**Back contact solar cell stringer: product brief**

**Who and why**
- Small module factories make modules from back contact half cells. They need a machine that solders the cells into strings with tinned copper ribbon.
- Volume: 40 machines a year.

**What it works on**
- Half cells 210 × 105 mm, 0.2 mm thick, in stacks.
- Twelve ribbon tracks at 17.5 mm. Alternate tracks join a cell to the one before it and the one after it.
- Ribbon 0.6 × 0.16 mm on spools 160 × 100 mm, bore 16 mm; no-clean flux in isopropanol.
- Strings of 18 cells at 107 mm pitch, with 12 mm leads at both ends.

**Targets**
- At least 750 cells an hour.
- Joints at 210–240 °C for 0.8–2 s; cells warm and cool gradually.
- Chipped cells stay out of the string.
- At least 30 minutes between cell refills.
- Good strings end sunny side up, with rejects apart. The operator removes both by hand without opening a door.
- A hand that reaches in must stop moving parts before it meets them (ISO 13855).
- Solvent vapour stays away from switchgear.

**Room and transport**
- At most 5.7 m long, 1.9 m wide and 2.5 m high, doors shut.
- Delivered in sections of at most 3.2 m and 1.6 t, moved by forklift.

**Works connections**
- 380 V, three phases with neutral and earth, 25 A.
- Air at 0.6 MPa by 12 mm tube.
- Fume duct 150 mm; solvent extraction pipe 40 mm.

**Maker**
- A builder of special machines, working in sheet metal and machined parts.
- No moulds or press tools at this volume. Fitters build each machine singly.

**Design reasoning**

**What the brief asks of the line**

At 750 cells an hour, each cell has 4.8 s. In that time one cell is laid, six ribbons are drawn and cut, the joint is held down and the string moves on. A string measures 17 × 107 + 105 = 1924 mm, or 1948 mm with leads. The cells are soldered rear face up but delivered sunny side up, so something must turn a thin object almost 2 m long.

**Fitting the line into 5.7 m**

| Question | Chosen | Alternative, and why it loses |
|---|---|---|
| Where strings come out | In line with soldering | Beside it: two sections 1.6 m wide make 3.2 m, against 1.9 m |
| Where cells come in | Beside the ribbon pay-off | In one row: the cell feed's 0.81 m brings 5.10 m to 5.91 m |
| Laying ribbon | A gripper draws it along the belt | Cut first and carried by suction: a ribbon 0.6 mm wide can't seal a cup |
| Holding ribbon down | Frames that travel with the string | One press at the soldering station: ribbons lie loose for ten steps, 1.07 m |
| Heat | Lamps over a preheated bed | Lamps alone lift a joint by 220 K at one station; from 150 °C it is 90 K |
| Access to strings | Open bay with light curtains | Interlocked doors: the brief rules out opening one |

The machine parts between the closed process section and the open outlet section, which are joined by screwed lugs. A clear partition closes the process side toward the bay.

**Cells in**

Two cassettes hold 60 mm stacks, 300 cells each. An air knife parts the top cell, and a rotary picker puts it on a short suction belt under a camera. A four-axis robot with 500 mm reach then bins the cell or lays it on the soldering belt, 441 mm from its axis.

All suction cups are 13 mm wide, because those that lift a string from its ribbon side must fit a lane of 17.5 − 0.6 = 16.9 mm.

**Twelve ribbons, pressed alike**

Each spool has its own motor, started by a weighted dancer arm, so the gripper doesn't have to pull a 5 kg spool round.

Ribbons come in two sets of six on alternate tracks, each cut 204 mm long to span two cells. A rigid clamp would grip only the thickest ribbons, so every finger stands on its own leaf spring. In the gripper, a 12 mm cylinder gives 0.6 MPa × 113 mm² = 68 N, or 11 N a ribbon. The steel leaf, 3 × 1.2 mm and 22 mm long, has a rate of 26 N/mm. A ribbon 0.01 mm too thin therefore loses only 0.3 N.

Six ribbons shear at about 6 × 0.096 mm² × 200 MPa = 115 N. The 32 mm cylinder pushes with 483 N. The upper blade is raked 2 mm and led by two heels that never leave the lower blade.

Successive strings are bridged by one ribbon set 22 mm longer. A second shear of the same build parts it in the middle, which leaves the 12 mm leads.

**Holding and heating**

Fourteen frames circulate, twelve on the string and two on a return belt. Each presses 24 spring needles on the ribbons. At an estimated 0.08 N each they lift with 1.9 N, and the frame weighs about 2 N. The frames are ferritic stainless steel, so that electromagnets can lift them.

The belt is PTFE-coated glass cloth, good for 260 °C, and suction holds the cells through it. Four preheat plates rise from 80 to 150 °C over 1.1 m, about 43 s at full pace. Six 1 kW lamps solder, and four plates step down from 125 to 60 °C. The lamps adjust from 80 to 180 mm above the belt. The bed is held, driven and wired from the rear, so that none of its own brackets, drives or leads bars the belt's way off toward the front.

**Turning a 1.9 m string**

An overhead beam with one cup per cell lifts the string off the outlet belt. It lays a reject in the rear tray. A good string goes to nine arms on one shaft, which swing it over into the front tray. The shaft lies midway between belt and tray, 290 mm from each.

**Flux**

The closed tank stands in an extracted spill pan, behind a welded bulkhead. A drip pan under the bath drains into the same pan. The base fan blows on the switchgear's side, so air should pass the bulkhead's gaps toward the tank.

**Materials and processes for 40 a year**

| Pieces | Material | Process, and what it asks |
|---|---|---|
| Base frames | S235 tube, 80 × 80 and 40 × 80 | Sawn, welded; 10 mm pads are milled flat afterwards to seat the decks |
| Decks, 12 mm | S235; outlet 6061 | Laser, portal milled |
| Doors, roofs, posts | DC01, 1.5–2 mm | Laser, powder coated; doors and posts folded, swing doors with relieved corners |
| Windows, partition | Polycarbonate, 5 mm | Routed |
| Heated plates | 6061, 18 mm | Milled, gun drilled for 220 mm heaters, hard anodised |
| Insulating board | Mica, 8 mm | Laser |
| Belt rollers | C45 | Turned and ground between centres |
| Blades, gripper combs | D2 | Hardened, ground; upper blades and combs wire cut |
| Clamp fingers | PEEK | Milled; radii at the leaf roots |
| Hold-down frames, needles | Stainless 430, 301 | Milled; laser cut and bent; riveted together |
| Flux tray, bath rollers | Antistatic PP, PP | Milled, turned |
| String suction beam | 6063 | Extruded; hollow, so it is also the vacuum manifold |
| Belt guards | PA12 | Printed |

The suction beam's extrusion die is the one dedicated shaping tool.

Motors, robot, sliders, cylinders, rails, bearings, belts, cups, lamps, heaters, camera, valves, blower and switchgear are bought.

**Order of assembly**

1. Weld the bases, mill their pads and screw down the decks.
2. Build each conveyor on the bench about its bed, and set it in.
3. Fit shears, flux bath, clamps, pay-off and puller.
4. Fit cell feed, robot, frame handlers and lamp head.
5. Fit trays, turner and the panel, which is wired on the bench.
6. Lower the hoods; hang camera and string handler.
7. Fit the remaining roofs, the light curtains and the doors.

**Check against the brief**

The model still lacks the four changes required below before release: the front curtain further out with the gaps at its ends closed, the heaters held off while the lamps burn, heavier hold-down frames and longer trays.

- **750 cells an hour: to be tested.** The planned steps are 0.9 s for the cell, 1.6 s for ribbons, 1.1 s for the frame and 0.5 s for the belt: 4.1 s, or 878 an hour. The frame handler is planned to cross in 0.5 s, but 350 mm at its top speed of 600 mm/s takes 0.58 s, and ramps come on top. The gap between strings adds halts: eleven of 18 cells need one of their own under the lamps, at least 11 × 0.8 s / 18 = 0.49 s a cell. Together these may take 0.7 s a cell on average, which leaves 0.13 s for ramps and for heating the joints. The whole cycle must be worked out first, and steps overlapped if it exceeds 4.8 s.
- **Joint temperature and time, gradual warming and cooling: to be tested.** The pyrometer sees bare cell, not the joint, so it must be calibrated against a thermocouple on a joint. The frames' weight barely exceeds the needles' force, so a needle bent too far lifts its frame; the frames must be made heavier.
- **Chipped cells: to be tested.** Every cell passes the camera; the smallest chip it finds is unproven.
- **30 minutes between refills: met.** 600 cells last 41 minutes at 878 an hour. Opening the interlocked door to refill stops the machine.
- **String form: met by layout.** Eighteen cells, 107 mm pitch, 12 mm leads. The trays are 1930 mm long, so the leads overhang by 9 mm at each end; the trays must grow to at least 1948 mm.
- **Sunny side up, rejects apart, no door: met,** by the turner's half turn and two trays in the open bay.
- **Reaching in: missed at the turner, otherwise to be tested.** At 2 m/s, the turner's estimated 55 ms stop needs 110 mm. Its arms keep 140 mm from the front curtain, but the cells they carry overhang them and pass within 62 mm of it. A fast hand can meet a moving cell and push it off its cups. Before release, the front curtain must stand at least 110 − 62 = 48 mm further out, with the gaps at its ends closed, and the turner's stop must be measured: each millisecond over 55 asks 2 mm more. The handler's 65 ms needs 130 mm, and the string that it carries keeps 145 mm from the end curtain. The outlet belt's end lies only 111 mm from that curtain, so it must stop within 55 ms. The process section's upper doors are interlocked but don't lock, and the picker swings cells within 57 mm of the left end's face, which allows it 28 ms. Its stop and the robot's have to be worked out, and locks fitted if either is too slow.
- **Solvent vapour: to be tested** with the works' extraction running.
- **Room: met.** 5.10 × 1.71 × 2.27 m, over handles and tower light, against 5.7 × 1.9 × 2.5 m.
- **Sections: length met,** 2.89 m over the joining lugs, against 3.2 m. Mass is to be weighed: the process section is estimated at 1350 kg, of about 2000 kg in all. Forks lift each section under its bottom rails, with 115 mm of room below the sills.
- **Connections: air, fume and solvent met, at 12, 150 and 40 mm; current missed at full load.** Evenly spread, 15 kW peak / (√3 × 380 V) = 23 A, against 25 A. The second phase also feeds the robot and the 24 V supply. If all its loads peak together, it draws 4.5 + 5 + 2.7 + 1.8 + 7 + 8.7 + 1.1 = 31 A and may trip the breaker in time. Before release, the temperature controller must be programmed to hold the heaters off while the lamps burn, which leaves 31 − 7 = 24 A; whether the plates then keep their temperatures, and the phase stays under 25 A, has to be tested.
- **No moulds or press tools: met.** The suction beam does need its extrusion die, for only 40 × 1.93 = 77 m of profile a year.

design.py (build123d, millimetres) builds the pieces and their assembly, and ends with product, the parts list, where each made piece names the folder of its shop programs. Its other words: bodies: what moves as one, the first standing still; joins: how the copies of a body hold; joints: a tree, each at 0 in the pose drawn; stops: copies that meet at the end of a range; loops: pins that close a linkage; couples: gears, screws, belts and cables; cables: drawn only; order: each copy with the way it comes from, and how far; show: about six seconds of the product at work; yearly: how many are made in a year; spec: the ratings, loads, sizes and flows of such a product; drives: what moves each axis; tools: tool points with their payload; harnesses: wires and cables with their ends, holds and runs, cut to length. Part 1 of 13:

FILE: design.py
"""Back contact solar cell stringer. x runs with the string from the left end, y from the front face to the rear, z up from the floor."""

import functools
import itertools
import math
from collections import defaultdict, namedtuple
from contextlib import contextmanager

from build123d import *


UP, DOWN, LEFT, RIGHT, FRONT, REAR = (0, 0, 1), (0, 0, -1), (-1, 0, 0), (1, 0, 0), (0, -1, 0), (0, 1, 0)
BOTH = (-1, 1)


def span(size):
    """A size about the origin, or its two ends."""
    return tuple(sorted(size)) if isinstance(size, tuple) else (-size / 2, size / 2)


def spaced(count, pitch, middle=0):
    return [middle + (k - (count - 1) / 2) * pitch for k in range(count)]


def pair(pitch, middle=0):
    return spaced(2, pitch, middle)


def grid(x=0, y=0, z=0):
    """Every point with one of the given x, y and z."""
    x, y, z = (v if isinstance(v, (list, tuple)) else [v] for v in (x, y, z))
    return [(a, b, c) for a in x for b in y for c in z]


def polar(radius, angle, centre=(0, 0)):
    return centre[0] + radius * math.cos(math.radians(angle)), centre[1] + radius * math.sin(math.radians(angle))


# ==================== Sizes ====================
# ---- Screws: pitch, clearance hole, cap head, key
Thread = namedtuple("Thread", "pitch clear head key")
METRIC = {3: Thread(0.5, 3.4, 5.5, 2.5), 4: Thread(0.7, 4.5, 7, 3), 5: Thread(0.8, 5.5, 8.5, 4), 6: Thread(1, 6.6, 10, 5), 8: Thread(1.25, 9, 13, 6), 10: Thread(1.5, 11, 16, 8),
          16: Thread(2, 17.5, 24, 14)}
SCREW_LENGTHS = (6, 8, 10, 12, 16, 20, 25, 30, 35, 40, 45, 50, 55, 60, 65, 70, 80, 90)
CAP, BUTTON, FLAT, GRUB = "ISO4762", "ISO7380", "ISO10642", "ISO4026"
SCREW_NAMES = {CAP: "Cap screw", BUTTON: "Button screw", FLAT: "Countersunk screw", GRUB: "Set screw"}
BUTTON_HEAD = {3: 5.7, 4: 7.6, 5: 9.5, 6: 10.5, 8: 14}

# ---- Materials and finishes
STEEL, SHEET, ZINC_SHEET, SHAFT_STEEL, TOOL_STEEL = "mild steel S235", "steel DC01", "galvanised steel DX51D", "steel C45", "tool steel D2"
ALU, ALU_SHEET, ALU_PROFILE = "aluminium 6061-T6", "aluminium 5052-H32", "aluminium 6063-T6"
STAINLESS, ACETAL = "stainless steel 304", "acetal (POM)"
WHITE, ANODISED, PLATED, BRIGHT, BLACKENED = "#f4f4f2 paint", "aluminium", "zinc steel", "stainless steel", "blackened steel"
BLACK, GREY, PALE, CELL_BLUE = "black plastic", "#56595d plastic", "#d4d5d2 plastic", "#1b2a5c plastic"

# ---- Cabinet
LENGTH, WIDTH, TOP_Z, SKIRT_Z = 5100, 1600, 1865, 115
MID_Y, SPLIT_X = WIDTH / 2, 2765  # the process and outlet sections part at SPLIT_X
DECK_Z, DECK_T, DECK_INSET = 805, 12, 3
PROCESS_OPENING, OUTLET_OPENING, END_OPENING = (94, 2710), (2837, 5029), (67, 1533)  # between the posts, from seam to seam
BAY_X = sum(OUTLET_OPENING) / 2
SEAM, SKIN_T, POST_T, POST_RADIUS, LONG_FOLD_RADIUS = 6, 1.5, 2, 8, 3
FASCIA_Z, MULLION_WIDE = 1655, 50
OUTLET_DOOR_PITCH = (OUTLET_OPENING[1] - OUTLET_OPENING[0] - MULLION_WIDE - SEAM) / 4
OUTLET_PAIR_X = pair(2 * OUTLET_DOOR_PITCH + MULLION_WIDE + SEAM, BAY_X)
REAR_PANEL_PITCH = (OUTLET_OPENING[1] - OUTLET_OPENING[0]) / 2
MIDDLE_POST_X = (PROCESS_OPENING[1] + OUTLET_OPENING[0]) / 2
POST_HOLE_D, POST_HOLE_X, POST_HOLE_Z = 6, PROCESS_OPENING[1] + 16, (1050, 1835)  # two small holes in the middle post, beside the control door

# ---- Base frames
FOOT_INSET, FOOT_D, FOOT_THREAD, FOOT_PITCH, FOOT_PLATE_T = 110, 150, 20, 2.5, 16
LEG_Y = (FOOT_INSET, WIDTH - FOOT_INSET)
LEG_X = {"Process": (FOOT_INSET, 2665), "Outlet": (2860, LENGTH - FOOT_INSET)}
BASE_TUBE, BASE_WALL, LEG_WALL, BEARER_WIDE = 80, 3, 4, 40
SILL_T, SILL_WIDE, PAD_T, PAD_WIDE, CROSS_PAD_LONG = 4, 85, 10, 50, 500
BEARER_X = {"Process": (1100, 1850), "Outlet": (3500, 4350)}
BASE_FACE, BASE_Z, BASE_TOP = FOOT_INSET - BASE_TUBE / 2, SKIRT_Z + SILL_T, DECK_Z - DECK_T - PAD_T
RAIL_LENGTH = {section: x[1] - x[0] - BASE_TUBE for section, x in LEG_X.items()}
CROSS_LENGTH = LEG_Y[1] - LEG_Y[0] - BASE_TUBE
FLOOR_T, TIE_X, TIE_Z, TIE_T = 2, (LEG_X["Process"][1], LEG_X["Outlet"][0]), 620, 8
FLOOR_Z = BASE_Z + BASE_TUBE + FLOOR_T
CABLE_WAY_D, EYE_BOLTS, EYE_BOLT_PITCH = 40, {"Process": 16, "Outlet": 10}, (1700, 1100)
CABLE_WAYS = {"front spools": (340, 515), "rear spools": (290, 1080), "robot": (1165, 190), "clamps": (910, 1030), "shear": (878, 885), "puller": (1585, 1010), "lamp": (2215, 630),
              "solder": (2455, 830), "loader": (1168, 930), "cutter": (2960, 740), "ejector": (4130, 760), "outlet": (4885, 840)}  # grommets in the decks
DOOR_WAY, ROOF_WAY, SWITCH_WAY = (2732, 135, 26), (2732, 180, 26), (38, 14)  # for the looms from control door and roof: x, y, diameter; under a door switch: from the cabinet's face, diameter
CABLE_TRAY, CROSS_TRAY, CROSS_TRAY_X = (165, 60), (114, 1190, 60, 16), sum(TIE_X) / 2  # under the decks: wide, deep; between the sections: wide, long, deep in the middle and elsewhere
CABLE_TRAY_X = {"Process": (200, CROSS_TRAY_X - CROSS_TRAY[0] / 2 + 6), "Outlet": (CROSS_TRAY_X + CROSS_TRAY[0] / 2 + 4, 5030)}
CABLE_TRAY_Z, CABLE_TRAY_LIP = BASE_TOP - BASE_TUBE - CABLE_TRAY[1], 15
TUBE_DROP_X, TUBE_DROP = 1575, (360, (-72, 50))  # the tray's opening over the valve island: long, and its edges from the line's axis
TIE_HOLE, TIE_PITCH = 5, 13  # a cable tie passes through two clearance holes for this thread, so far apart
TIE_RAIL, ROOF_TIE_Y, BAY_TIE_Z = (36, 3), 150, 715  # strips that looms are tied to: wide and thick, and their places

# ---- Hood frames
HOOD_TUBE, HOOD_WALL, HOOD_FACE, SHOE_T = 40, 2.5, 28, 10
HOOD_AXIS, HOOD_TOP = HOOD_FACE + HOOD_TUBE / 2, TOP_Z - SKIN_T
HOOD_Y, HOOD_CROSS_LENGTH = (HOOD_AXIS, WIDTH - HOOD_AXIS), WIDTH - 2 * (HOOD_FACE + HOOD_TUBE)
CONTROL_SEAM_X, POST_MID = 1860, (SKIRT_Z + HOOD_TOP) / 2
UPRIGHT_X = {"Process": (HOOD_AXIS, CONTROL_SEAM_X, 2725), "Outlet": (2820, LENGTH - HOOD_AXIS)}
HOOD_LENGTH = {section: x[-1] - x[0] + HOOD_TUBE for section, x in UPRIGHT_X.items()}
ROOF_SEAM_X = {"Process": 1385, "Outlet": (SPLIT_X + LENGTH) / 2}
CAMERA_RAIL_X = 690
SHOE_LENGTH, SHOE_SCREW = 76, 38
CURTAIN_D, CURTAIN_HIGH = 26, 830  # light curtains stand beside the uprights, on the three open sides of the bay
CURTAIN_THREAD, CURTAIN_STUD, CURTAIN_NUT = 16, 9, (22, 5)  # the swivel foot: its thread, how far it is screwed in, and its lock nut's flats and height
CURTAIN_OFFSET = (HOOD_TUBE + CURTAIN_D) / 2 + 4
CURTAINS = {**{side: [(x - way * CURTAIN_OFFSET, y) for x, way in zip(UPRIGHT_X["Outlet"], BOTH)] for side, y in zip(("front", "rear"), HOOD_Y)},
            "end": [(UPRIGHT_X["Outlet"][1], y - way * CURTAIN_OFFSET) for y, way in zip(HOOD_Y, BOTH)]}  # sender, receiver
REAR_STOP_Z, ISOLATOR_Z, ISOLATOR_BODY = 1300, 700, (64, 80, 70)
POST_WAY = (7, (FASCIA_Z + 20, FASCIA_Z + 80))  # the notch by which the handler's looms enter the switch post: from its face, and its ends
ISOLATOR_PLATE_T, ISOLATOR_SCREWS, POST_EARTH_Z = 8, [(-24, -24), (24, 24)], ISOLATOR_Z - 110
GUARD_SLOT_Y, GUARD_SLOT_Z = (-164, 164), 1015  # round the solder conveyor, from the line's axis
APRON_X, APRON_Z, APRON_FOOT, APRON_LAP = SPLIT_X - 9, (913, 948), 42, 25
GANTRY_WIDE, GANTRY_Y, GANTRY_Z, GANTRY_PLATE_T, GANTRY_WALL = 600, (750, 1530), 1570, 12, 4
TOWER_AT = (2620, 110)

# ---- Cells, ribbons and stations
CELL_LONG, CELL_WIDE, CELL_T, CELL_PITCH, STRING_CELLS = 105, 210, 0.2, 107, 18  # half of a 210 mm cell
RIBBON_WIDE, RIBBON_T, RIBBON_LONG, TRACK_PITCH = 0.6, 0.16, 204, 17.5
TRACKS = spaced(12, TRACK_PITCH)  # sets A and B lie on alternate tracks
LINE_Z, FIRST_STATION_X = 1005, 1120  # top of all belts; where the robot lays the cell
FRAME_ON, LAMP_STATION, FRAME_OFF, LAST_STATION = 1, 11, 13, 16  # in cell pitches from the first station
STRING_LEAD = 12  # strings lie two leads apart; one longer ribbon set bridges that gap, and is cut in its middle
CUT_X = FIRST_STATION_X + LAST_STATION * CELL_PITCH + CELL_LONG / 2 + STRING_LEAD


def station(count):
    return FIRST_STATION_X + count * CELL_PITCH


# ---- Catalogue sizes of drives and guides
AIR_MPA, PRESS_FIT, SLIP_FIT, BEARING_FIT = 0.6, 0.03, 0.04, 0.01  # bearing seats are k5 and N7
SMALL_SERVO = (0.32, 0.95)  # 100 W: rated and peak N m
SERVO_RATED, SERVO_PEAK, SERVO_RPM, SERVO_FLANGE, SERVO_SHAFT = 1.27, 3.8, 3000, 60, 14  # 400 W
GEAR_RATIO, GEAR_EFFICIENCY, GEAR_PILOT, GEAR_SHAFT_LONG, SHAFT_FLAT = 20, 0.94, 40, 35, 6
GEAR_SCREWS, SERVO_SCREWS = ([polar(r, a) for a in (45, 135, 225, 315)] for r in (26, 35))
BEARINGS = {"6001": (12, 28, 8, 17.1), "6002": (15, 32, 9, 20.4), "6004": (20, 42, 12, 27)}  # bore, outside, width, inner ring
Guided = namedtuple("Guided", "bore stroke wide thick long guide_d guide_pitch rod_d")
GUIDED, SMALL_GUIDED, GUIDED_PLATE = Guided(16, 20, 64, 33, 53, 10, 46, 8), Guided(12, 10, 58, 26, 39, 8, 41, 6), (5, 13)
SLIDER_WIDE, SLIDER_HIGH, SLIDER_TABLE, SLIDER_ENDS, SLIDER_LUG, SLIDER_LUG_PITCH, SLIDER_TABLE_SCREWS = 58, 48, 60, (50, 75), 8, 70, 40
RAIL_SIZE, BLOCK_HIGH, BLOCK_LONG, SHORT_BLOCK_LONG, BLOCK_CAPS, BLOCK_SCREWS = 15, 28, 61, 44, 21, 26  # size 15 profile rail, ISO 12090-1
CUP_D, CUP_REACH, BUSH_D, BUSH_LONG, DOWEL_D, DOWEL_LONG, SERVO_PILOT, NUT_D = 13, 45, 16, 45, 6, 20, 50, 28  # a cup fits the 16.9 lane between two ribbons
CUP_NIPPLE = (13, 0, 4)  # its tip, on the cup's holder
STUD_D, STUD_LONG, STUD_RELIEF = 8, 11, 2.5  # the threaded end of turned posts and rods
Chain = namedtuple("Chain", "wide high pitch radius lower upper")  # energy chain: the bend's radius, and the lengths of its two runs
PULLER_CHAIN, HANDLER_CHAIN, CHAIN_ARM_T = Chain(40, 20, 20, 40, 260, 80), Chain(40, 20, 20, 60, 220, 260), 3
LOADER_CHAIN, CHAIN_TONGUE = PULLER_CHAIN._replace(lower=380, upper=40), 12  # the end brackets' strain relief
PULLER_ARM_STEP = 20  # lets a tie pass under the chain arm's front end
PORT_PITCH, JAW_PORT_AT = 12, (-12, -4, -SMALL_GUIDED.long - 4.5)  # between a cylinder's two push-in ports; the mouths of a jaw cylinder's elbows

# ---- Conveyors: all four share rollers, bearing blocks and drive
BED_WIDE, BED_T, BED_SETBACK, BELT_WIDE, BELT_T, ROLLER_D = 240, 20, 28, 232, 0.5, 50
ROLLER_Z = LINE_Z - BELT_T - ROLLER_D / 2
FEED_Y, RETURN_Y = 360, 1150
CONVEYORS = {"Feed": (470, 850, FEED_Y), "Solder": (1035, 2820, MID_Y), "Return": (station(FRAME_OFF) + 55, station(FRAME_ON) - 55, RETURN_Y), "Outlet": (2945, 4915, MID_Y)}  # tail x, head x, y
CENTRES = {name: abs(head - tail) for name, (tail, head, _) in CONVEYORS.items()}
BELT_STRETCH = {"Feed": 0.003, "Solder": 0, "Return": 0.002, "Outlet": 0.003}  # when tensioned
BELT_SIZE = {name: f"{BELT_WIDE} x {(2 * centres + math.pi * ROLLER_D) / (1 + BELT_STRETCH[name]):.0f}" for name, centres in CENTRES.items()}  # slack inside length, for the take-up's middle
CHEEK_T, CHEEK_HALF, CHEEK_REACH, CHEEK_SCREWS, BED_SCREW_Z = 12, 23, 76, (44, 66), 15
MOTOR_OFFSET, PULLEY_D, PULLEY_WIDE, PULLEY_HUB, TIMING_BELT_WIDE = (170, -85), 37, 13, 9, 9  # HTD 5M, 24 teeth, belt 500 long
PULLEY_TEETH, ROLLER_FLAT_LONG, GUARD_WALL, GUARD_HIGH = 24, 12, 2, 28
GUARD_SCREWS = [(-share * MOTOR_OFFSET[0], share * MOTOR_OFFSET[1]) for share in (0.2, 0.7)]
TAKE_UP, TAIL_REACH, TAIL_SCREWS = 24, 96, (52, 74)  # the tail roller's travel takes up 0.6% of the longest belt either way
BED_X = {name: ((ROLLER_D + TAKE_UP - centres) / 2 + 2, centres / 2 - BED_SETBACK) for name, centres in CENTRES.items()}  # a bed's ends, from the middle of its conveyor
JACK_Z, JACK_HEAD, JACK_LONG, JACK_WALL, JACK_WINDOW = 5, 3.5, 35, 12, (17, 3)  # the screws that tension the solder belt; the window for their tips: wide, corner radius
JACK_PIN_X, JACK_PIN_Z = TAIL_REACH + TAKE_UP / 2 + 8, 7
TRESTLE_T, TRESTLE_X = 6, {"Feed": [611], "Return": [1480, 2400], "Outlet": spaced(3, 768, 3850)}
TRESTLE_WIDE, FEED_TRESTLE_WIDE, FEED_TRESTLE_SCREWS, BED_BRACKET_SCREWS = 50, 62, 34, 56
BELT_HOLE_Y, BELT_HOLE_PITCH = pair(8 * TRACK_PITCH), CELL_PITCH / 2  # two rows of suction holes, between ribbon tracks
BED_SENSOR_X, BED_SENSOR_HIGH, BED_SENSORS = 55, 12, {"Return": ("Frame sensor", 110), "Outlet": ("String sensor", 90)}  # before the head roller; y on the bed

# ---- Heated bed
HOT_PLATE_T, INSULATION_T, SUCTION_BED_T, HOT_PLATE_GAP = 18, 8, 22, 2
AIR_GAP = (80, 10)  # windows in the insulating board: wide, and the land that seals each end
HOT_PLATES = {"Preheat plate": 277, "Solder plate": 2 * CELL_PITCH, "Cooling plate": 95}
HOT_PLATE_X = {"Preheat plate": spaced(4, HOT_PLATES["Preheat plate"] + HOT_PLATE_GAP, station(LAMP_STATION - 1) - 1 - 2 * (HOT_PLATES["Preheat plate"] + HOT_PLATE_GAP)),
               "Solder plate": [station(LAMP_STATION)],
               "Cooling plate": spaced(4, HOT_PLATES["Cooling plate"] + HOT_PLATE_GAP, station(LAMP_STATION + 1) + 1 + 2 * (HOT_PLATES["Cooling plate"] + HOT_PLATE_GAP))}
HEATERS = {"Preheat plate": [0], "Solder plate": pair(CELL_PITCH), "Cooling plate": [-12]}
ZONES_C = (80, 105, 130, 150, 150, 150, 125, 100, 80, 60)  # what each heater holds its plate at, along the line
HEATER_D, HEATER_LONG, HEATER_THREAD, CUTOUT_X, CUTOUT_HIGH, SUCTION_FEED_PITCH = 8, 220, (10, 12), 25, 14, 50
SOLDER_MID_X, BED_BRACKET_X, BED_BRACKET = sum(CONVEYORS["Solder"][:2]) / 2, (1250, 1950, 2540), (100, 30)
SUCTION_PORT_X, SUCTION_PORT_D, FEED_PORT_D, FEED_PORT_DEEP, NIPPLE_LONG, ELBOW_OUT = 2100, 14, 8.5, 55, 24, 20
SUCTION_GROOVE = (8, 3.5)  # under each row of the belt's holes: wide, corner radius
SUCTION_BED_TOP, BED_EARTH_X = ROLLER_D / 2 - HOT_PLATE_T - INSULATION_T, 1620
SUCTION_CHANNEL = (tuple(x - 12 * end for x, end in zip(BED_X["Solder"], BOTH)), 40, 18, 10)  # its ends, wide, deep, corner radius
SUCTION_PORTS = {"Feed": (0, BED_WIDE / 2, BED_SCREW_Z), "Solder": (SUCTION_PORT_X - SOLDER_MID_X, BED_WIDE / 2, SUCTION_BED_TOP - SUCTION_BED_T / 2)}
JACK_PINS = grid(JACK_PIN_X - CENTRES["Solder"] / 2, pair(BED_WIDE), -JACK_PIN_Z)

# ---- Ribbon pay-off; places are (x, z)
STAND_SPAN, STAND_T, STAND_X, STAND_TOP, STAND_SCREW_X = 450, 10, (90, 600, 790), 1490, (220, 700)  # x of the left edge, of the top's and of the foot's right end
SPOOL_D, SPOOL_WIDE, SPOOL_BORE, WINDING_D, ARBOR_HUB = 160, 100, 16, 128, 22  # ribbon spool with a 16 mm bore
ARBOR_D, ARBOR_BORE, ARBOR_THREAD, ARBOR_PITCH, ARBOR_THREAD_Z = 30, (12, 17), 12, 1.75, (SPOOL_WIDE - 1, SPOOL_WIDE + 18)
PAYOFF_FLAT, ARBOR_SCREW_Z = (5, 15), -11  # the flat on the motor's shaft: from the axis, long; the set screw on it
SPOOL_AT = [(x, z + rise) for z in spaced(3, 170, 1215) for x, rise in ((190, 20), (385, 0))]  # on each side plate
SPOOL_LOOM_X, PICKER_LOOM_X = (SPOOL_AT[0][0] + SPOOL_AT[1][0]) / 2, 445  # looms run down the side plates
SPOOL_OF_TRACK = (6, 4, 2, 5, 3, 1, 7, 9, 11, 8, 10, 12)  # those with the shortest run to the first roller feed the outer tracks
ENTRY_ROD_AT, TIE_ROD_D = [(500, 1136), (494, 1306), (488, 1476)], 12
GUIDE_ROLLER_AT, GUIDE_ROLLER_D, DIP_ROLLER_D, IDLER_BOSS, IDLER_BORE = [(526, 1468), (586, 1400)], 30, 60, 12, TIE_ROD_D + 0.2
IDLER_FLOAT = 2.4  # end float at 20 C: the acetal rollers use it up at 77 C and those of PP at 92 C
DANCER_PIVOT, DANCER_LONG, DANCER_HIGH, DANCER_WHEEL_D, DANCER_SWING, DANCER_STOP = (680, 1100), 122, 12, 34, 40, 60
DANCER_BAR, DANCER_LEDGE, BOARD, BOARD_CORNER, BOARD_SCREW_PITCH, SPACER_TUBE = (12, 20), (34, 5), (270, 32, 1.6), 2, 228, (16, 1.8)

# ---- Flux bath, ribbon clamps and the two shears
RIBBON_Z = LINE_Z + 23  # the height at which ribbons are drawn
CLAMP_X, CLAMP_SPAN, CLAMP_CHEEK, CLAMP_TOP, CLAMP_BRIDGE_T = 899, 250, (68, 15), 1275, 10
CLAMP_WAY_Z, CLAMP_WAY_D = 1225, 20  # the clamps' tubes and leads leave through the rear cheek
CLAMP_BAR_HIGH, CLAMP_BRIDGE_Z, ANVIL_HIGH, ANVIL_COMB = 40, (1095, 1190), 20, 4
DIP_ROLLER_AT, EXIT_ROLLER_AT, FLUX_TRAY, FLUX_DEEP, FLUX_RIM_Z, FLUX_INLET_Y = (780, 1000), (845, RIBBON_Z - GUIDE_ROLLER_D / 2), (90, 45), 26, 990, -95
FLUX_WEIR, FLUX_DRAIN_AT, FLUX_THREAD_LONG = (11, 8), (-33, 95), 16  # the ledge that sets the level: wide, and how far under the rim; the drain in it
FLUX_PORTS, FLUX_SWITCH_AT, FLUX_SWITCH_RISE, FLUX_BORE = [(0, FLUX_INLET_Y), FLUX_DRAIN_AT], (FLUX_DRAIN_AT[0], -45), 4, 6  # the level switch's tip stands so far over the ledge
DRIP_PAN, DRIP_SPOUT = (124, CLAMP_SPAN - 4, 25, 5), (23, 18, DECK_T + 6)  # wide, long, high, wall; its spouts: outside, bore, long
OVERTRAVEL = 2  # the stroke that a clamp's or a jaw's cylinder has left when its fingers meet the ribbons
FINGER_WIDE, FINGER_HIGH, LEAF_LONG, LEAF_ROOT = 4, 5, 22, 5  # each finger stands on the end of a leaf spring
Leaf = namedtuple("Leaf", "thick slot radius")
CLAMP_LEAF, COMB_LEAF, COMB_HALF = Leaf(4, 7, 3), Leaf(1.2, 3, 1), TRACKS[-2] + LEAF_LONG + LEAF_ROOT
CLAMP_COMB_X, CLAMP_FLANGE = (4.5, 12.5), (-6, 10)  # from the bar's screws; the flange: its edge, thick
SHEAR_X, SHEAR_RETREAT, SHEAR_TABLE_HIGH, SHEAR_STROKE = 985, 20, 24, 25
BLADE_T, BLADE_LONG, BLADE_GAP, SHEAR_BEAM, SHEAR_ROD_PITCH, SHEAR_ROD_D = 4, 246, 0.01, (24, 316, 50), 264, 12
BLADE_OVERLAP, BLADE_RAKE, BLADE_HEEL, BLADE_SCREW_PITCH, SHIM_T = 0.5, 2, (12, 6), 150, 0.5  # the rake: the edge's rise; a heel: wide, and its least lap on the lower blade
ROD_PILOT, ROD_SEAT_D, BEAM_SCREW_Z, LOWER_BLADE_SCREW_Z = 10, SHEAR_ROD_D + 0.02, (-14, -38), -41
SHEAR_AXIS_X, SHEAR_HEAD_Z, SHEAR_YOKE_Z, SHEAR_CYLINDER = -BLADE_T - SHEAR_BEAM[0] / 2, (38, 68), (-130, -115), (32, 45, 58)  # cylinder: bore, square, length
BLADE_BEVELS = {"Lower": 2.5, "Upper": 7}  # how far the bevel falls back over the blade's thickness
GUIDE_X, GUIDE_SCREW_X = (-10, 20), 14  # from the tail roller: with the take-up right in, the guide still clears the first cell
GUIDE_GROOVE, GUIDE_FILLET, ANVIL_SLOT, ANVIL_FILLET = (2.2, 3), 1, (1.2, 3), 0.5  # wide and deep
CUTTER_GUARD, CUTTER_GUARD_Z = 100, (-48, 7, 76)  # wide; its legs' and its skirts' lower edges, and its top
CUT_Z, CUTTER_POST, CUTTER_LEDGE, CUTTER_FOOT = LINE_Z - 0.5, (30, 14), 10, (36, 15)  # the post: wide, and thick beside the beam; its foot: reach and height
SHEAR_HIGH = RIBBON_Z - SHEAR_TABLE_HIGH - DECK_Z

# ---- Ribbon puller
GRIP_X, GRIP_AT = (976, 1316), 1200
GRIP_DEEP, GRIP_RUN_OUT = 4, 13  # how far the ribbons' ends lie past the bite; the move that draws the lip out from under them
GRIP_TAKES, GRIP_LAYS = SHEAR_X - GRIP_DEEP, station(0.5) + RIBBON_LONG / 2 - GRIP_DEEP
PULLER_Y, PULLER_Z, PULLER_WIDE, PULLER_BASE_T, PULLER_POST_X = 1015, 1124, 130, 12, (1025, 1360)
PULLER_RAIL_LONG = GRIP_X[1] - GRIP_X[0] + 80
GRIPPER_PLATE, CARRIAGE_LONG, CARRIAGE_HIGH, NUT_FLANGE_T = (22, 34), 70, 66, 10
CARRIAGE_X = [x + sum(GRIPPER_PLATE) / 2 for x in (*GRIP_X, GRIP_AT)]
SCREW_D, SCREW_LEAD, SCREW_HIGH, PULLER_RAIL_PITCH, END_BLOCK_T, MOTOR_BLOCK_LONG = 16, 20, 34, 92, 20, 85
SCREW_X = (CARRIAGE_X[0] - CARRIAGE_LONG / 2, CARRIAGE_X[1] + CARRIAGE_LONG / 2 + NUT_FLANGE_T)  # between the bearing blocks
PULLER_BASE_X = (SCREW_X[0] - END_BLOCK_T, SCREW_X[1] + MOTOR_BLOCK_LONG)
FIXED_BEARING_Z = (4, 4 + BEARINGS["6001"][2])  # in the motor block
RING_GROOVE, RING_T, LOCK_NUT, LOCK_THREAD_Z = (29.4, 1.3), 1.2, (12, 1, 18, 6), (FIXED_BEARING_Z[1] - 1, FIXED_BEARING_Z[1] + 9)  # DIN 472; thread, pitch, flats, height
COUPLING_WAY_D, COUPLING_WAY_Z = 36, FIXED_BEARING_Z[1] + 5
PULLER_CHAIN_Y = 92  # from the screw
PULLER_COUPLING = (32, 36, (10, SERVO_SHAFT))  # diameter, length, bores
COMB_X, COMB_TOP, COMB_FILLET, JAW_LEAD, JAW_CYLINDER_Y = {"A": (-5, -2), "B": (-1, 2)}, 50, 1, 1, {"A": -35, "B": 35}
COMB_TIPS, COMB_BACK = SMALL_GUIDED.stroke - OVERTRAVEL + RIBBON_T, 32  # over the lip, when open
JAW_LIP_T, JAW_WEB_X, JAW_STEP_Z, JAW_TOP = 1.5, (7, 10), (10, 15), 28  # the jaw is cranked over the next frame's needles
GRIPPER_HIGH = PULLER_Z + CARRIAGE_HIGH - GUIDED.long - GUIDED_PLATE[1] - RIBBON_Z

# ---- Cassettes, picker and camera
PICKER_AT, PICKER_RADIUS, CASSETTE_ANGLES = (330, FEED_Y), 200, (-180, -90)
FEED_TABLE_Z, FEED_TABLE_T, FEED_TABLE_POSTS = 930, 12, [(-112, 100), (-240, -138), (-138, -240), (100, -112)]  # posts from the picker's axis
CASSETTE_BASE, CASSETTE_GUIDE, CASSETTE_PIN_PITCH, PLATEN_T, STACK_HIGH, STACK_LIFT = (135, 240, 10), (10, 72), 150, 4, 60, 60
CASSETTE_SOCKET, CASSETTE_LEAD = 8, 6
CASSETTE_GUIDES = grid(pair(CELL_LONG + CASSETTE_GUIDE[0] + 1), pair(130)) + grid(0, pair(CELL_WIDE + CASSETTE_GUIDE[0] + 1))
ARM_T, PICKER_CUP_PITCH, PICKER_MAST = 8, 110, (20, 115)  # the hub's mast, which the loom is tied to: wide and high
FEED_STEP = 120  # from the picker to the camera, and from there to the robot
PICK_X = PICKER_AT[0] + PICKER_RADIUS + 2 * FEED_STEP
KNIFE_D, KNIFE_SLIT, KNIFE_SLIT_Z, KNIFE_HEAD, KNIFE_SPIGOT = 18, 0.6, LINE_Z - 2 - FEED_TABLE_Z, 16, (10, 11)
KNIFE_X, KNIFE_FLAT_X, KNIFE_ELBOW = -CASSETTE_BASE[0] / 2 - 12, -7, (10, 15)  # from the cassette's middle; the fitting's seat; its two legs
FEED_HOSE_AT = (880, FEED_Y + BED_WIDE / 2 + ELBOW_OUT)  # where the feed bed's hose goes down, on the blower's side of the bulkhead
DECK_OPENINGS = [(*PICKER_AT, 100), *((DIP_ROLLER_AT[0] + x, MID_Y + y, DRIP_SPOUT[0] + 2) for x, y in FLUX_PORTS),
                 (SUCTION_PORT_X, MID_Y + BED_WIDE / 2 + ELBOW_OUT, 25), (*FEED_HOSE_AT, 18), DOOR_WAY, ROOF_WAY]  # for the picker's motor, the drip pan's spouts, the suction hoses and two looms
PICKER_ARM_Z = LINE_Z + CELL_T + CUP_REACH + GUIDED.stroke
PICKER_CYLINDER_Z = PICKER_ARM_Z - GUIDED_PLATE[1] - GUIDED.stroke
LIGHT_Z, LIGHT_SIZE, CAMERA_Z, CAMERA_SIZE, CAMERA_BRACKET_T = 1630, (180, 20), 1700, 29, 4

# ---- Robot
ROBOT_AT, ROBOT_Z, ROBOT_FACES = (1150, FEED_Y), 1045, 90
ROBOT_ARMS, ROBOT_POSE, ROBOT_SWEEP, QUILL_TRAVEL = (225, 275), (58, 20), (132, 150), (-142, 58)
ROBOT_LEVELS, ROBOT_SCREWS, WRIST_Z = (170, 221, 300), grid(pair(150, -20), pair(150)), (148, 160)  # tops of base, inner arm and outer arm
PEDESTAL_TUBE, PEDESTAL_WALL, PEDESTAL_PLATE, HAND_T = 120, 5, (180, 12), 6
REJECT_AT, REJECT_BOX = (965, FEED_Y), (140, 250, 60, 1)

# ---- Hold-down frames and their handlers
FRAME_WIDE, FRAME_LONG, FRAME_HIGH, FRAME_FOOT, FRAME_RAIL, NEEDLE_T, NEEDLE_REACH = 36, 230, 10, 8, 6, 0.3, 34
NEEDLE_WIDE, NEEDLE_FREE = 1.5, 1  # degrees that a needle is bent further than it sits: 0.08 N each, which the frame's weight just holds down
RIVETS, RIVET_D, RIVET_HEAD = grid(pair(FRAME_WIDE - FRAME_RAIL), spaced(3, 4 * TRACK_PITCH)), 2, (3.5, 1)
RETURNING_FRAMES = (FRAME_ON, (FRAME_ON + FRAME_OFF) // 2)
MAGNET_PITCH, MAGNET_HIGH, LOADER_SIDE, LOADER_REACH, LOADER_CHAIN_X = 200, 20, 125, 235, 66
MAGNET_D, MAGNET_FLOAT, MAGNET_PIN_D = 20, 4, 5  # a magnet slides on a shoulder screw; on a frame it has risen by half of its float
LOADER_ARM_Z = LINE_Z + FRAME_HIGH + MAGNET_HIGH + MAGNET_FLOAT / 2 + GUIDED.stroke
LOADER_CYLINDER_Z = LOADER_ARM_Z - GUIDED_PLATE[1] - GUIDED.stroke

# ---- Lamp head
LAMP_Z, LAMP_STROKE, LAMP_X, LAMP_D, LAMP_CAP_D = LINE_Z + 180, 100, spaced(6, 32), 12, 8
LAMP_BOX, LAMP_BOX_Z, LAMP_END_T, LAMP_HOOD_T, REFLECTOR_T, TROUGH_D = (210, 280), (-50, 60), 8, 2, 22, 26
LAMP_TABLE_RISE, LAMP_SPACER_T, LAMP_COLUMN = 95, 20, (90, 25)
LAMP_COLUMN_Y = MID_Y - LAMP_BOX[1] / 2 - LAMP_END_T - LAMP_SPACER_T - SLIDER_HIGH
FAN_SIZE, FAN_DEEP, FAN_SCREWS = 120, 38, [(-52.5, -52.5), (52.5, 52.5)]
PYROMETER_AT = (sum(LAMP_X[3:5]) / 2, sum(TRACKS[-2:]) / 2)  # between two lamps, beside the frame, and in the lane between two ribbons: it sees bare cell
FAN_BORE, CHIMNEY_T, CHIMNEY_HIGH = FAN_SIZE - 6, 1, 400
LAMP_VENT, LAMP_VENTS, LAMP_CUTOUT_X = (44, 8), grid(0, spaced(4, 60), 38), -82
LAMP_TERMINALS, LAMP_TERMINALS_Z, LAMP_TONGUE = (40, 110, 56), -8, (16, 90, 2)  # the terminal box on the hood's left side; its strain relief: wide, high, thick

# ---- Trays and turning beam
TRAY_LONG, TRAY_FLOOR, TRAY_LIP, TRAY_T, TRAY_POST, TRAY_POST_PITCH = 1930, 222, (14, 34), 4, 40, 1420
FRONT_TRAY_Y, FRONT_TRAY_Z, REAR_TRAY_Y, REAR_TRAY_Z = 220, 954, 1300, LINE_Z - 8  # good strings at the front, rejects at the rear
POST_CORE_D, TRAY_PIN = 6.8, (12, TRAY_T - 0.5, 24)  # the pin: diameter, high, its stud
SADDLE, SADDLE_WEB = (50, 210, 12), 10  # a cross head on each post, and what is left of it over the post
HANDLER_LIFT, TURNER_ARM_WEB = 80, 5  # the turner takes the string at the top of the handler's lift; what is left of an arm under the shaft
TURNER_Y, TURNER_RADIUS, TURNER_BAR, TURNER_COLLAR = (MID_Y + FRONT_TRAY_Y) / 2, (MID_Y - FRONT_TRAY_Y) / 2, 25, 3
TURNER_DROP = TURNER_BAR / 2 + TURNER_ARM_WEB + CUP_REACH  # of the cups' lips under the axis
TURNER_Z = LINE_Z + HANDLER_LIFT - TURNER_DROP
TURNER_POSE, TURNER_SWING = 12, 182  # from level over the front tray; it waits at the far end, 10 under the arriving string
TURNER_ARM_X, CUP_STAGGER = spaced(STRING_CELLS // 2, 2 * CELL_PITCH), TRACK_PITCH  # the cups lie in two rows, on the lanes beside the middle one
TURNER_ENDS, TURNER_STAND = (-920, 913), (70, 15)  # the shaft's shoulder and its square end, from the middle of the bay
TURNER_RATIO, TURNER_EFFICIENCY, TURNER_GEAR_LONG, TURNER_MOTOR_SIZE, TURNER_MOTOR_REACH = 100, 0.85, 135, 40, 165
TURNER_STUB, TURNER_KEY, KEY_PROUD, KEYWAY_DEEP, KEY_FIT = (16, 40), (5, 25), 2, 2.3, 0.03  # the gearbox's shaft, and its key to DIN 6885
TURNER_HUB, TURNER_HUB_Z, TURNER_DOG = 48, (-26, 26), (58, 14, 10)  # the dog: reach, wide, thick
BUFFER_D, BUFFER_LONG, BUFFER_RADIUS = 18, 20, 48
TURNER_MOTOR_X, MOTOR_STAND_T, MOTOR_STAND_FOOT = BAY_X + TURNER_ENDS[1] + TURNER_STUB[1] + 1, 8, 160
MOTOR_WALL_WIDE, MOTOR_WALL_TOP, MOTOR_WALL_CORNER = 120, 38, 25
EJECTOR_AT, EJECTOR_STAND = (4250, 600), (340, 135, 4)
EJECTOR_Z, GAUGE_Z, GAUGE_PORT = 40, 117, 74  # over the deck; the mouth of the gauge's port, from its seat

# ---- Overhead string handler
HANDLER_Y, HANDLER_HIGH, HANDLER_STROKE = 1230, 50, REAR_TRAY_Y - MID_Y
HANDLER_RAIL_PITCH, HANDLER_RAIL_LONG, CROSS_BEAM, CROSS_BEAM_PAD = 480, 580, (820, 64, 25), 44
CROSS_BEAM_Z = GANTRY_Z - SLIDER_HIGH - CROSS_BEAM[2]
COLUMN_PITCH, COLUMN, COLUMN_Z, COLUMN_ROD_PITCH, COLUMN_TIE_Z = 750, (60, 40), 1208, 32, 1250
LIFT_CYLINDER, LIFT_CYLINDER_X = (32, 50, 105), 62  # 25 bore; its axis from the column's
SUCTION_BEAM, SUCTION_BEAM_WALL, BEAM_SHOE = (1934, 80, 25), 3, (240, 50, 14)
SCREW_RIB = (14, 9, 1.5)  # in the suction beam: wide, thick with the wall, corner radius
SUCTION_BEAM_Z = LINE_Z + CELL_T + HANDLER_HIGH + CUP_REACH
BEAM_PORT_X, COLUMN_ROD_ROOM, COLUMN_TIE = 250, (13, 130), (20, 12, 4)  # the tie: its diameter, and that and the length of its spigots
HANDLER_CHAIN_X, HANDLER_ARM_X, HANDLER_CHAIN_Z = (HOOD_TUBE - GANTRY_WIDE) / 2, -GANTRY_WIDE / 2 - 8, FASCIA_Z + HOOD_TUBE  # x from the middle of the bay
BEAM_SHOE_TOP = SUCTION_BEAM_Z + SUCTION_BEAM[2] + BEAM_SHOE[2]

# ---- Electrics, air, suction and flux in the process base
PANEL_X, PANEL_Y, PANEL_LONG, PANEL_FLANGE, PANEL_T = 1675, 420, 1650, 40, 2.5
PANEL_GAP, PANEL_LUG, PANEL_SLOT = 6, (30, 50, 8), 8  # the room over the panel; the lugs behind its top: wide, high, thick; the play in its slots
PANEL_HIGH, PANEL_SCREW_Z = BASE_TOP - BASE_TUBE - FLOOR_Z - PANEL_GAP, BASE_TOP - BASE_TUBE - 36
BULKHEAD_X, BULKHEAD_T = 835, 2
DIN_Z, DIN_LONG, DIN_WIDE, DIN_HIGH = (590, 320), 1600, 35, 7.5  # EN 60715 TH 35-7.5
DUCT_Z, DUCT, DUCT_SLOT, DUCT_SLOT_PITCH = 450, (60, 60), 12, 20
DUCT_SLOTS = spaced(DIN_LONG // DUCT_SLOT_PITCH - 1, DUCT_SLOT_PITCH)
DUCT_RIVETS, DUCT_RIVET_D = spaced(6, 300), 6
SHELF_DEEP, SHELF_X = 130, ((895, 1076), (1124, 1826), (1874, PANEL_X + PANEL_LONG / 2))  # the panel's top flange, in three lengths between the bearers: field cables are tied to it
PANEL_WINDOWS, PANEL_WINDOW_Z = ((1685, 1830), (1870, 1970), (2000, 2220), (2300, 2380)), (10, 48)  # under the lower row, for its field cables
Device = namedtuple("Device", "row x wide high deep")
BREAKER_POLES, STRIP_WAYS, RJ45_SOCKET = 24, 40, (12, 7.5, 13)
DEVICES = {"Stepper driver": Device(0, [915], 50, 120, 90), "Motor fuses": Device(0, [1008], 112, 90, 70), "Motor contactor": Device(0, [1125], 90, 85, 95),
           "Servo drive": Device(0, spaced(4, 150, 1470), 120, 160, 150), "Circuit protector": Device(0, [1788], 56, 90, 90), "Controller": Device(0, [1985], 330, 100, 90),
           "Temperature controller": Device(0, [2230], 150, 100, 90), "Safety relay": Device(0, [2389], 158, 100, 115), "Breaker bank": Device(1, [1096], 18 * BREAKER_POLES, 85, 70),
           "Contactor": Device(1, [1375], 90, 85, 95), "Power supply": Device(1, [1520], 125, 125, 128), "Terminal strip": Device(1, [1820], 8 * STRIP_WAYS, 55, 60),
           "Heater relay bank": Device(1, [2110], 225, 100, 110), "Lamp controller": Device(1, [2340], 130, 150, 140)}
MAINS_AT, AIR_INLET_AT, BASE_FAN_AT, BASE_VENT_X = (2570, 1400), (1000, 1380), (2400, 220), spaced(8, 30, 500)
MAINS_HOLE, MAINS_D, AIR_INLET_HOLE, FITTING_Z, TUBE_STOP = 32.5, 17.5, 22.5, (-12, 34), 3
BLOWER_AT, ROBOT_CONTROL_AT, VISION_AT, FLUX_TANK_AT = (BEARER_X["Process"][1], 850), (1450, 1200), (2400, 1250), (635, 800)
PAN_PIPE_X, PAN_PIPE_D, PAN_PIPE_Z, TANK_EARTH_AT = -148, 40, (-60, 100), (-100, 70)  # the spill pan's extraction pipe; the stud on the tank's top
FLOOR_OPENINGS = {"Process": [(*MAINS_AT, MAINS_HOLE), (*AIR_INLET_AT, AIR_INLET_HOLE), (*BASE_FAN_AT, FAN_BORE), (FLUX_TANK_AT[0] + PAN_PIPE_X, FLUX_TANK_AT[1], PAN_PIPE_D + 2),
                              *((x, y, 10) for x in BASE_VENT_X for y in spaced(8, 30, 320))], "Outlet": []}
AIR_SET_AT, VALVE_ISLAND_AT = (1075, 500), (TUBE_DROP_X, 400)  # x and z on the back of the panel
EARTH_STUD_AT, EARTH_LUG_Z = (1615, 245), 5  # x and z on its front; the face of a stud that the lug lies on
BASE_EARTH_X, EARTH_REACH = {"Process": MAINS_AT[0] - 90, "Outlet": TIE_X[1] + 200}, 132  # the studs of the bases; those of the decks lie so much further in
SPILL_PAN, BLOWER_FILTER, SERVO_AXES = (360, 300, 150, 1), (90, 110, 210), 3  # the pan: long, wide, high, wall; the filter: diameter and its two ends
VALVES, VALVE_PITCH, VALVE_ISLAND_LONG = 17, 17, 296
ZONE_VALVE, ZONE_VALVE_AT = (40, 60), (20 - VALVE_ISLAND_LONG / 2, -75)  # the bay's safety exhaust valve, on the island

# ---- Doors, windows and controls
DOOR_DEEP, DOOR_GAP, DOOR_SWING = 20, 2, 130
PIVOT_INSET, PIVOT_D, LINTEL_T = 14, 8, 6
EXHAUST_AT, EXHAUST_D, EXHAUST_Z = (station(LAMP_STATION), MID_Y), 149, (-300, 50)  # fume spigot for a 150 duct to EN 1506
LOWER_DOOR_Z = (BASE_Z + DOOR_GAP, DECK_Z - DECK_T - DOOR_GAP)
UPPER_DOOR_Z = (DECK_Z + DOOR_GAP, HOOD_TOP - LINTEL_T - DOOR_GAP)
LOWER_DOOR_HIGH, UPPER_DOOR_HIGH, UPPER_DOOR_MID = LOWER_DOOR_Z[1] - LOWER_DOOR_Z[0], UPPER_DOOR_Z[1] - UPPER_DOOR_Z[0], sum(UPPER_DOOR_Z) / 2
PROCESS_DOOR_PITCH = (PROCESS_OPENING[1] - PROCESS_OPENING[0]) / 4
SERVICE_DOOR_PITCH, TWIN_CATCH_PITCH = (PROCESS_OPENING[1] - PROCESS_OPENING[0]) / 3, 40  # the lower doors at the rear
END_DOOR_PITCH, CONTROL_DOOR_PITCH = (END_OPENING[1] - END_OPENING[0]) / 2, PROCESS_OPENING[1] - CONTROL_SEAM_X
LIFT_DOOR_X, LIFT_DOOR_WIDE, LIFT_DOOR_HIGH = (PROCESS_OPENING[0] + CONTROL_SEAM_X) / 2, CONTROL_SEAM_X - PROCESS_OPENING[0] - SEAM, TOP_Z - UPPER_DOOR_Z[0]
LIFT_DOOR_MID = TOP_Z - LIFT_DOOR_HIGH / 2
PULL, PULL_CUTOUT, PULL_INSET, OUTLET_PULL_INSET = (66, 120), (54, 108), 70, 60
BIG_WINDOW, BIG_WINDOW_PITCH, BIG_WINDOW_Z, WINDOW_RADIUS = (490, 630), 790, 1332, 40
CONTROL_WINDOW, CONTROL_WINDOW_Z = (430, 315), 1095
END_WINDOW, TWIN_WINDOW_PITCH = (470, 315), 520
PANE_T, PANE_LAP, PANE_SCREW_INSET, WINDOW_FRAME_T = 5, 22, 16, 4
GLAZING = {"Lift door": (BIG_WINDOW, grid(pair(BIG_WINDOW_PITCH))), "Control door": (CONTROL_WINDOW, grid()), "Rear door": (CONTROL_WINDOW, grid(0, pair(TWIN_WINDOW_PITCH))),
           "Spool door": (END_WINDOW, grid(0, pair(TWIN_WINDOW_PITCH)))}  # the openings that each door's one pane closes
BAR_LENGTH, BAR_D, BAR_STANDOFF, BAR_Z, BAR_BACKING_SCREWS = 480, 22, 45, 915, 732
BAR_BACKING_T, STIFFENER = 6, (30, 20, 1.5)
SCREEN, SCREEN_CUTOUT, SCREEN_Z = (394, 264), (378, 246), 1616

BUTTON_X, BUTTON_Z, BUTTON_HOLE, BUTTON_DEEP = spaced(6, 73, -9), 1445, 22.5, 45  # IEC 60947-5-1 22 mm holes
DOOR_EARTH_AT = (180, BUTTON_Z - 50)  # behind the control door
DOOR_TIE_X, DOOR_TIE_Z, DOOR_TIE_TAB = (-170, 360), BUTTON_Z - 85, (44, 80)  # its tie rail, from the door's middle; the tab by the hinge: wide and deep
BUTTONS = ("Power lamp", "Start button", "Reset button", "Halt button", "Mode button")  # to the right of the stop button
LIFT_HINGE_PITCH, LIFT_HINGE_Y, LIFT_HINGE_RISE, LIFT_DOOR_SWING = 1500, 24, 5, 85
STRUT_PITCH, STRUT_Y, STRUT_DOOR_Z, STRUT_FRAME_Z, STRUT_EYE, STRUT_PIN_D, STRUT_LUG_T = 1690, 48, 1635, 1225, 10, 10, 8
STRUT_LENGTH, STRUT_OVER_CENTRE = STRUT_DOOR_Z - STRUT_FRAME_Z, 1  # past centre, the gas springs hold the door shut
STRUT_STROKE, STRUT_D, STAY_T, STAY_WIDE, STAY_WINDOW, STAY_HOLE = 250, 22, 4, (24, 37), 21, 10.3  # the stay is wider round the gas spring's tube
STRUT_TUBE_Z = (STRUT_LENGTH - STRUT_STROKE - 70, STRUT_LENGTH - 34)
TOWER_D, TOWER_STEM, TOWER_BASE, TOWER_TIER, TOWER_THREAD = 72, 110, 78, 71, (16, 1.5, 12)  # the thread: diameter, pitch, length


# ==================== Features ====================
def facing(x, y, z, normal, along=None):
    """A place whose z points along normal, and whose x points along the machine where it can."""
    return Plane((x, y, z), x_dir=along or (REAR if abs(normal[0]) > 0.5 else RIGHT), z_dir=normal).location


def outline(corners):
    """A sketch through corners (u, v), or (u, v, radius) where they are rounded."""
    area = sum(a[0] * b[1] - b[0] * a[1] for a, b in zip(corners, [*corners[1:], corners[0]]))
    with BuildSketch() as sketch:
        Polygon(*[c[:2] for c in (corners if area > 0 else corners[::-1])], align=None)
        for radius in sorted({c[2] for c in corners if len(c) > 2 and c[2]}):
            fillet([sketch.vertices().sort_by_distance((*c[:2], 0))[0] for c in corners if c[2:] == (radius,)], radius)
    return sketch.sketch


def rectangle(u, v, radius=0):
    (u0, u1), (v0, v1) = span(u), span(v)
    return [(u0, v0, radius), (u1, v0, radius), (u1, v1, radius), (u0, v1, radius)]


def mirrored(corners, about="u"):
    """Half an outline and its mirror image about the u or the v axis."""
    return [*corners, *[(c[0], -c[1], *c[2:]) if about == "u" else (-c[0], *c[1:]) for c in corners[::-1]]]


def profile(corners, x=None, y=None, z=None, mode=Mode.ADD):
    """Extrudes an outline over a span of x (corners are y, z), of y (x, z) or of z (x, y)."""
    low, high = span(x or y or z)
    plane = Plane.YZ.offset(low) if x else Plane.XZ.offset(-high) if y else Plane.XY.offset(low)
    with BuildPart() as feature:
        extrude(plane * outline(corners), high - low, dir=plane.z_dir)
    add(feature.part, mode=mode)


def block(x, y, z, mode=Mode.ADD):
    spans = [span(size) for size in (x, y, z)]
    with Locations(tuple(low for low, _ in spans)):
        Box(*(high - low for low, high in spans), align=Align.MIN, mode=mode)


def notch(x, y, z):
    block(x, y, z, Mode.SUBTRACT)


def pocket(corners, **over):
    profile(corners, mode=Mode.SUBTRACT, **over)


def rod(d, x=0, y=0, z=0, mode=Mode.ADD):
    """A cylinder along the one axis whose two ends are given."""
    axis = [isinstance(v, tuple) for v in (x, y, z)].index(True)
    low, high = span((x, y, z)[axis])
    with Locations(tuple((low + high) / 2 if k == axis else v for k, v in enumerate((x, y, z)))):
        Cylinder(d / 2, high - low, rotation=((0, 90, 0), (90, 0, 0), (0, 0, 0))[axis], mode=mode)


def bore(d, x=0, y=0, z=0):
    rod(d, x, y, z, Mode.SUBTRACT)


def turned(corners):
    """Revolves an outline of (radius, z) about z."""
    revolve(Plane.XZ * outline(corners), Axis.Z)


def drilled(d, depth):
    """A blind hole along z, with the drill's point."""
    add(hole_form(((d / 2, 0), (d / 2, depth), (0, depth + 0.3 * d))), mode=Mode.SUBTRACT)


def hexagon(flats):
    return [polar(flats / math.sqrt(3), 60 * k) for k in range(6)]


def folded(line, thick, **over):
    """Bent sheet, lying to the left of line. The inside radius is one thickness, or a corner's third figure."""
    points = [Vector(*c[:2]) for c in line]
    ways = [(b - a).normalized() for a, b in zip(points, points[1:])]
    near, far = [], []
    for k, (corner, point) in enumerate(zip(line, points)):
        before, after = ways[max(k - 1, 0)], ways[min(k, len(ways) - 1)]
        inner, turn = (corner[2] if len(corner) > 2 else thick), before.cross(after).Z
        radii = (0, 0) if abs(turn) < 1e-9 else (inner + thick, inner) if turn > 0 else (inner, inner + thick)
        other = point + Vector(UP).cross(before + after) * (thick / (1 + before.dot(after)))
        near.append((point.X, point.Y, radii[0]))
        far.append((other.X, other.Y, radii[1]))
    profile(near + far[::-1], **over)


def channel(size, deep, thick, way=-1, radius=None, **over):
    """Sheet with two flanges toward -z (way 1: +z); its outer face is z = 0."""
    folded(mirrored([(-size / 2, way * deep), (-size / 2, 0, radius or thick)], "v")[::way], thick, **over)


def pan(wide, high, deep, thick, way=-1):
    """The same with four flanges and relieved corners."""
    relief = 2 * thick + 0.5
    channel(wide, deep, thick, way, y=high - 2 * relief)
    channel(high, deep, thick, way, x=wide - 2 * relief)


def screw_holes(piece):
    """The clearance holes, counterbores, countersinks and tapped holes of the screws that the assembly sets in this piece, the holes of its cable ties, and its sockets."""
    tools = [Plane(socket.at, x_dir=socket.row, z_dir=socket.out).location * socket_form(socket.size) for socket in SOCKETS[piece]]
    for hole in HOLES[piece]:
        size, r = METRIC[hole.d], hole.d / 2
        core, end = r - size.pitch / 2, hole.depth + math.ceil(2 * size.pitch)
        steps = {"clear": [(size.clear / 2, 0), (size.clear / 2, hole.depth), (0, hole.depth)],
                 "counterbore": [(size.head / 2 + 0.5, 0), (size.head / 2 + 0.5, hole.depth), (0, hole.depth)],
                 "countersink": [(hole.depth, 0), (0, hole.depth)],
                 "tapped through": [(r, 0), (r, hole.depth), (0, hole.depth)],
                 "tapped": [(r, 0), (r, hole.depth), (core, hole.depth), (core, end), (0, end + 0.6 * core)]}[hole.kind]
        tools.append(Plane(hole.at, z_dir=hole.way).location * hole_form(tuple(steps)))
    if tools:
        add(tools, mode=Mode.SUBTRACT)


@functools.cache
def hole_form(steps):
    with BuildPart() as form:
        turned([(0, 0), *steps])
    return form.part


@functools.cache
def socket_form(size):
    """The room for a plug, a tube or wire ends, under z = 0: (diameter, deep) or (long, wide, deep). The insert stands in the middle of the larger ones."""
    with BuildPart() as form:
        if len(size) == 2:
            rod(size[0], z=(-size[1], 1))
        else:
            block(*size[:2], (-size[2], 1))
        if min(size[:-1]) > 9:
            bore(min(size[:-1]) - 6, z=(-size[-1], 1))
    return form.part


Socket = namedtuple("Socket", "at out row size")  # in a bought unit, in its coordinates
ScrewHole = namedtuple("ScrewHole", "kind d at way depth")  # at: its mouth, in the piece's coordinates; way: into the metal
PIECES, ROUTES, WALLS, HOLES, SOCKETS = {}, {}, {}, defaultdict(list), defaultdict(list)


def listed(entry, wall, route=None):
    def register(make):
        name = make.__name__.removeprefix("make_").replace("_", " ").capitalize()
        PIECES[name], WALLS[name] = entry, wall
        if route:
            ROUTES[name], entry["folder"] = route, make.__name__.removeprefix("make_")
        return functools.cache(make)
    return register


def made(route, material, finish, wall=None, **words):
    """A piece that the shop makes by route. wall: screws are tapped right through this thickness."""
    return listed({"material": material, "finish": finish, **words}, wall, route)


def bought(what, finish, grams=None, wall=None, **words):
    return listed({"bought": what, "finish": finish, **({"grams": grams} if grams else {}), **words}, wall)


def stud(d, start, end, pitch=None):
    """An outside thread along z."""
    return [{"male": True, "d": d, "pitch": pitch or METRIC[d].pitch, "from": [0, 0, start], "to": [0, 0, end]}]


# ==================== Pieces ====================
# ---- Standard parts
@functools.cache
def make_screw(standard, d, length):
    r, size, lead = d / 2, METRIC[d], min(0.12 * d, 0.6)
    rim = {CAP: size.head, BUTTON: BUTTON_HEAD.get(d), FLAT: 2.24 * d, GRUB: d}[standard] / 2
    head = {CAP: [(r, 0), (rim, 0), (rim, 0.9 * d), (rim - 0.1 * d, d)], BUTTON: [(r, 0), (rim, 0), (0.9 * rim, 0.22 * d), (0.45 * d, 0.55 * d)], FLAT: [(r, r - rim), (rim, 0)], GRUB: [(r, 0)]}[standard]
    top = head[-1][1]
    with BuildPart() as p:
        turned([(0, -length), (r - lead, -length), (r, lead - length), *head, (0, top)])
        pocket(hexagon(size.key if standard == CAP else r if standard == GRUB else 0.6 * d), z=(top - 0.45 * d, top))
    return p.part
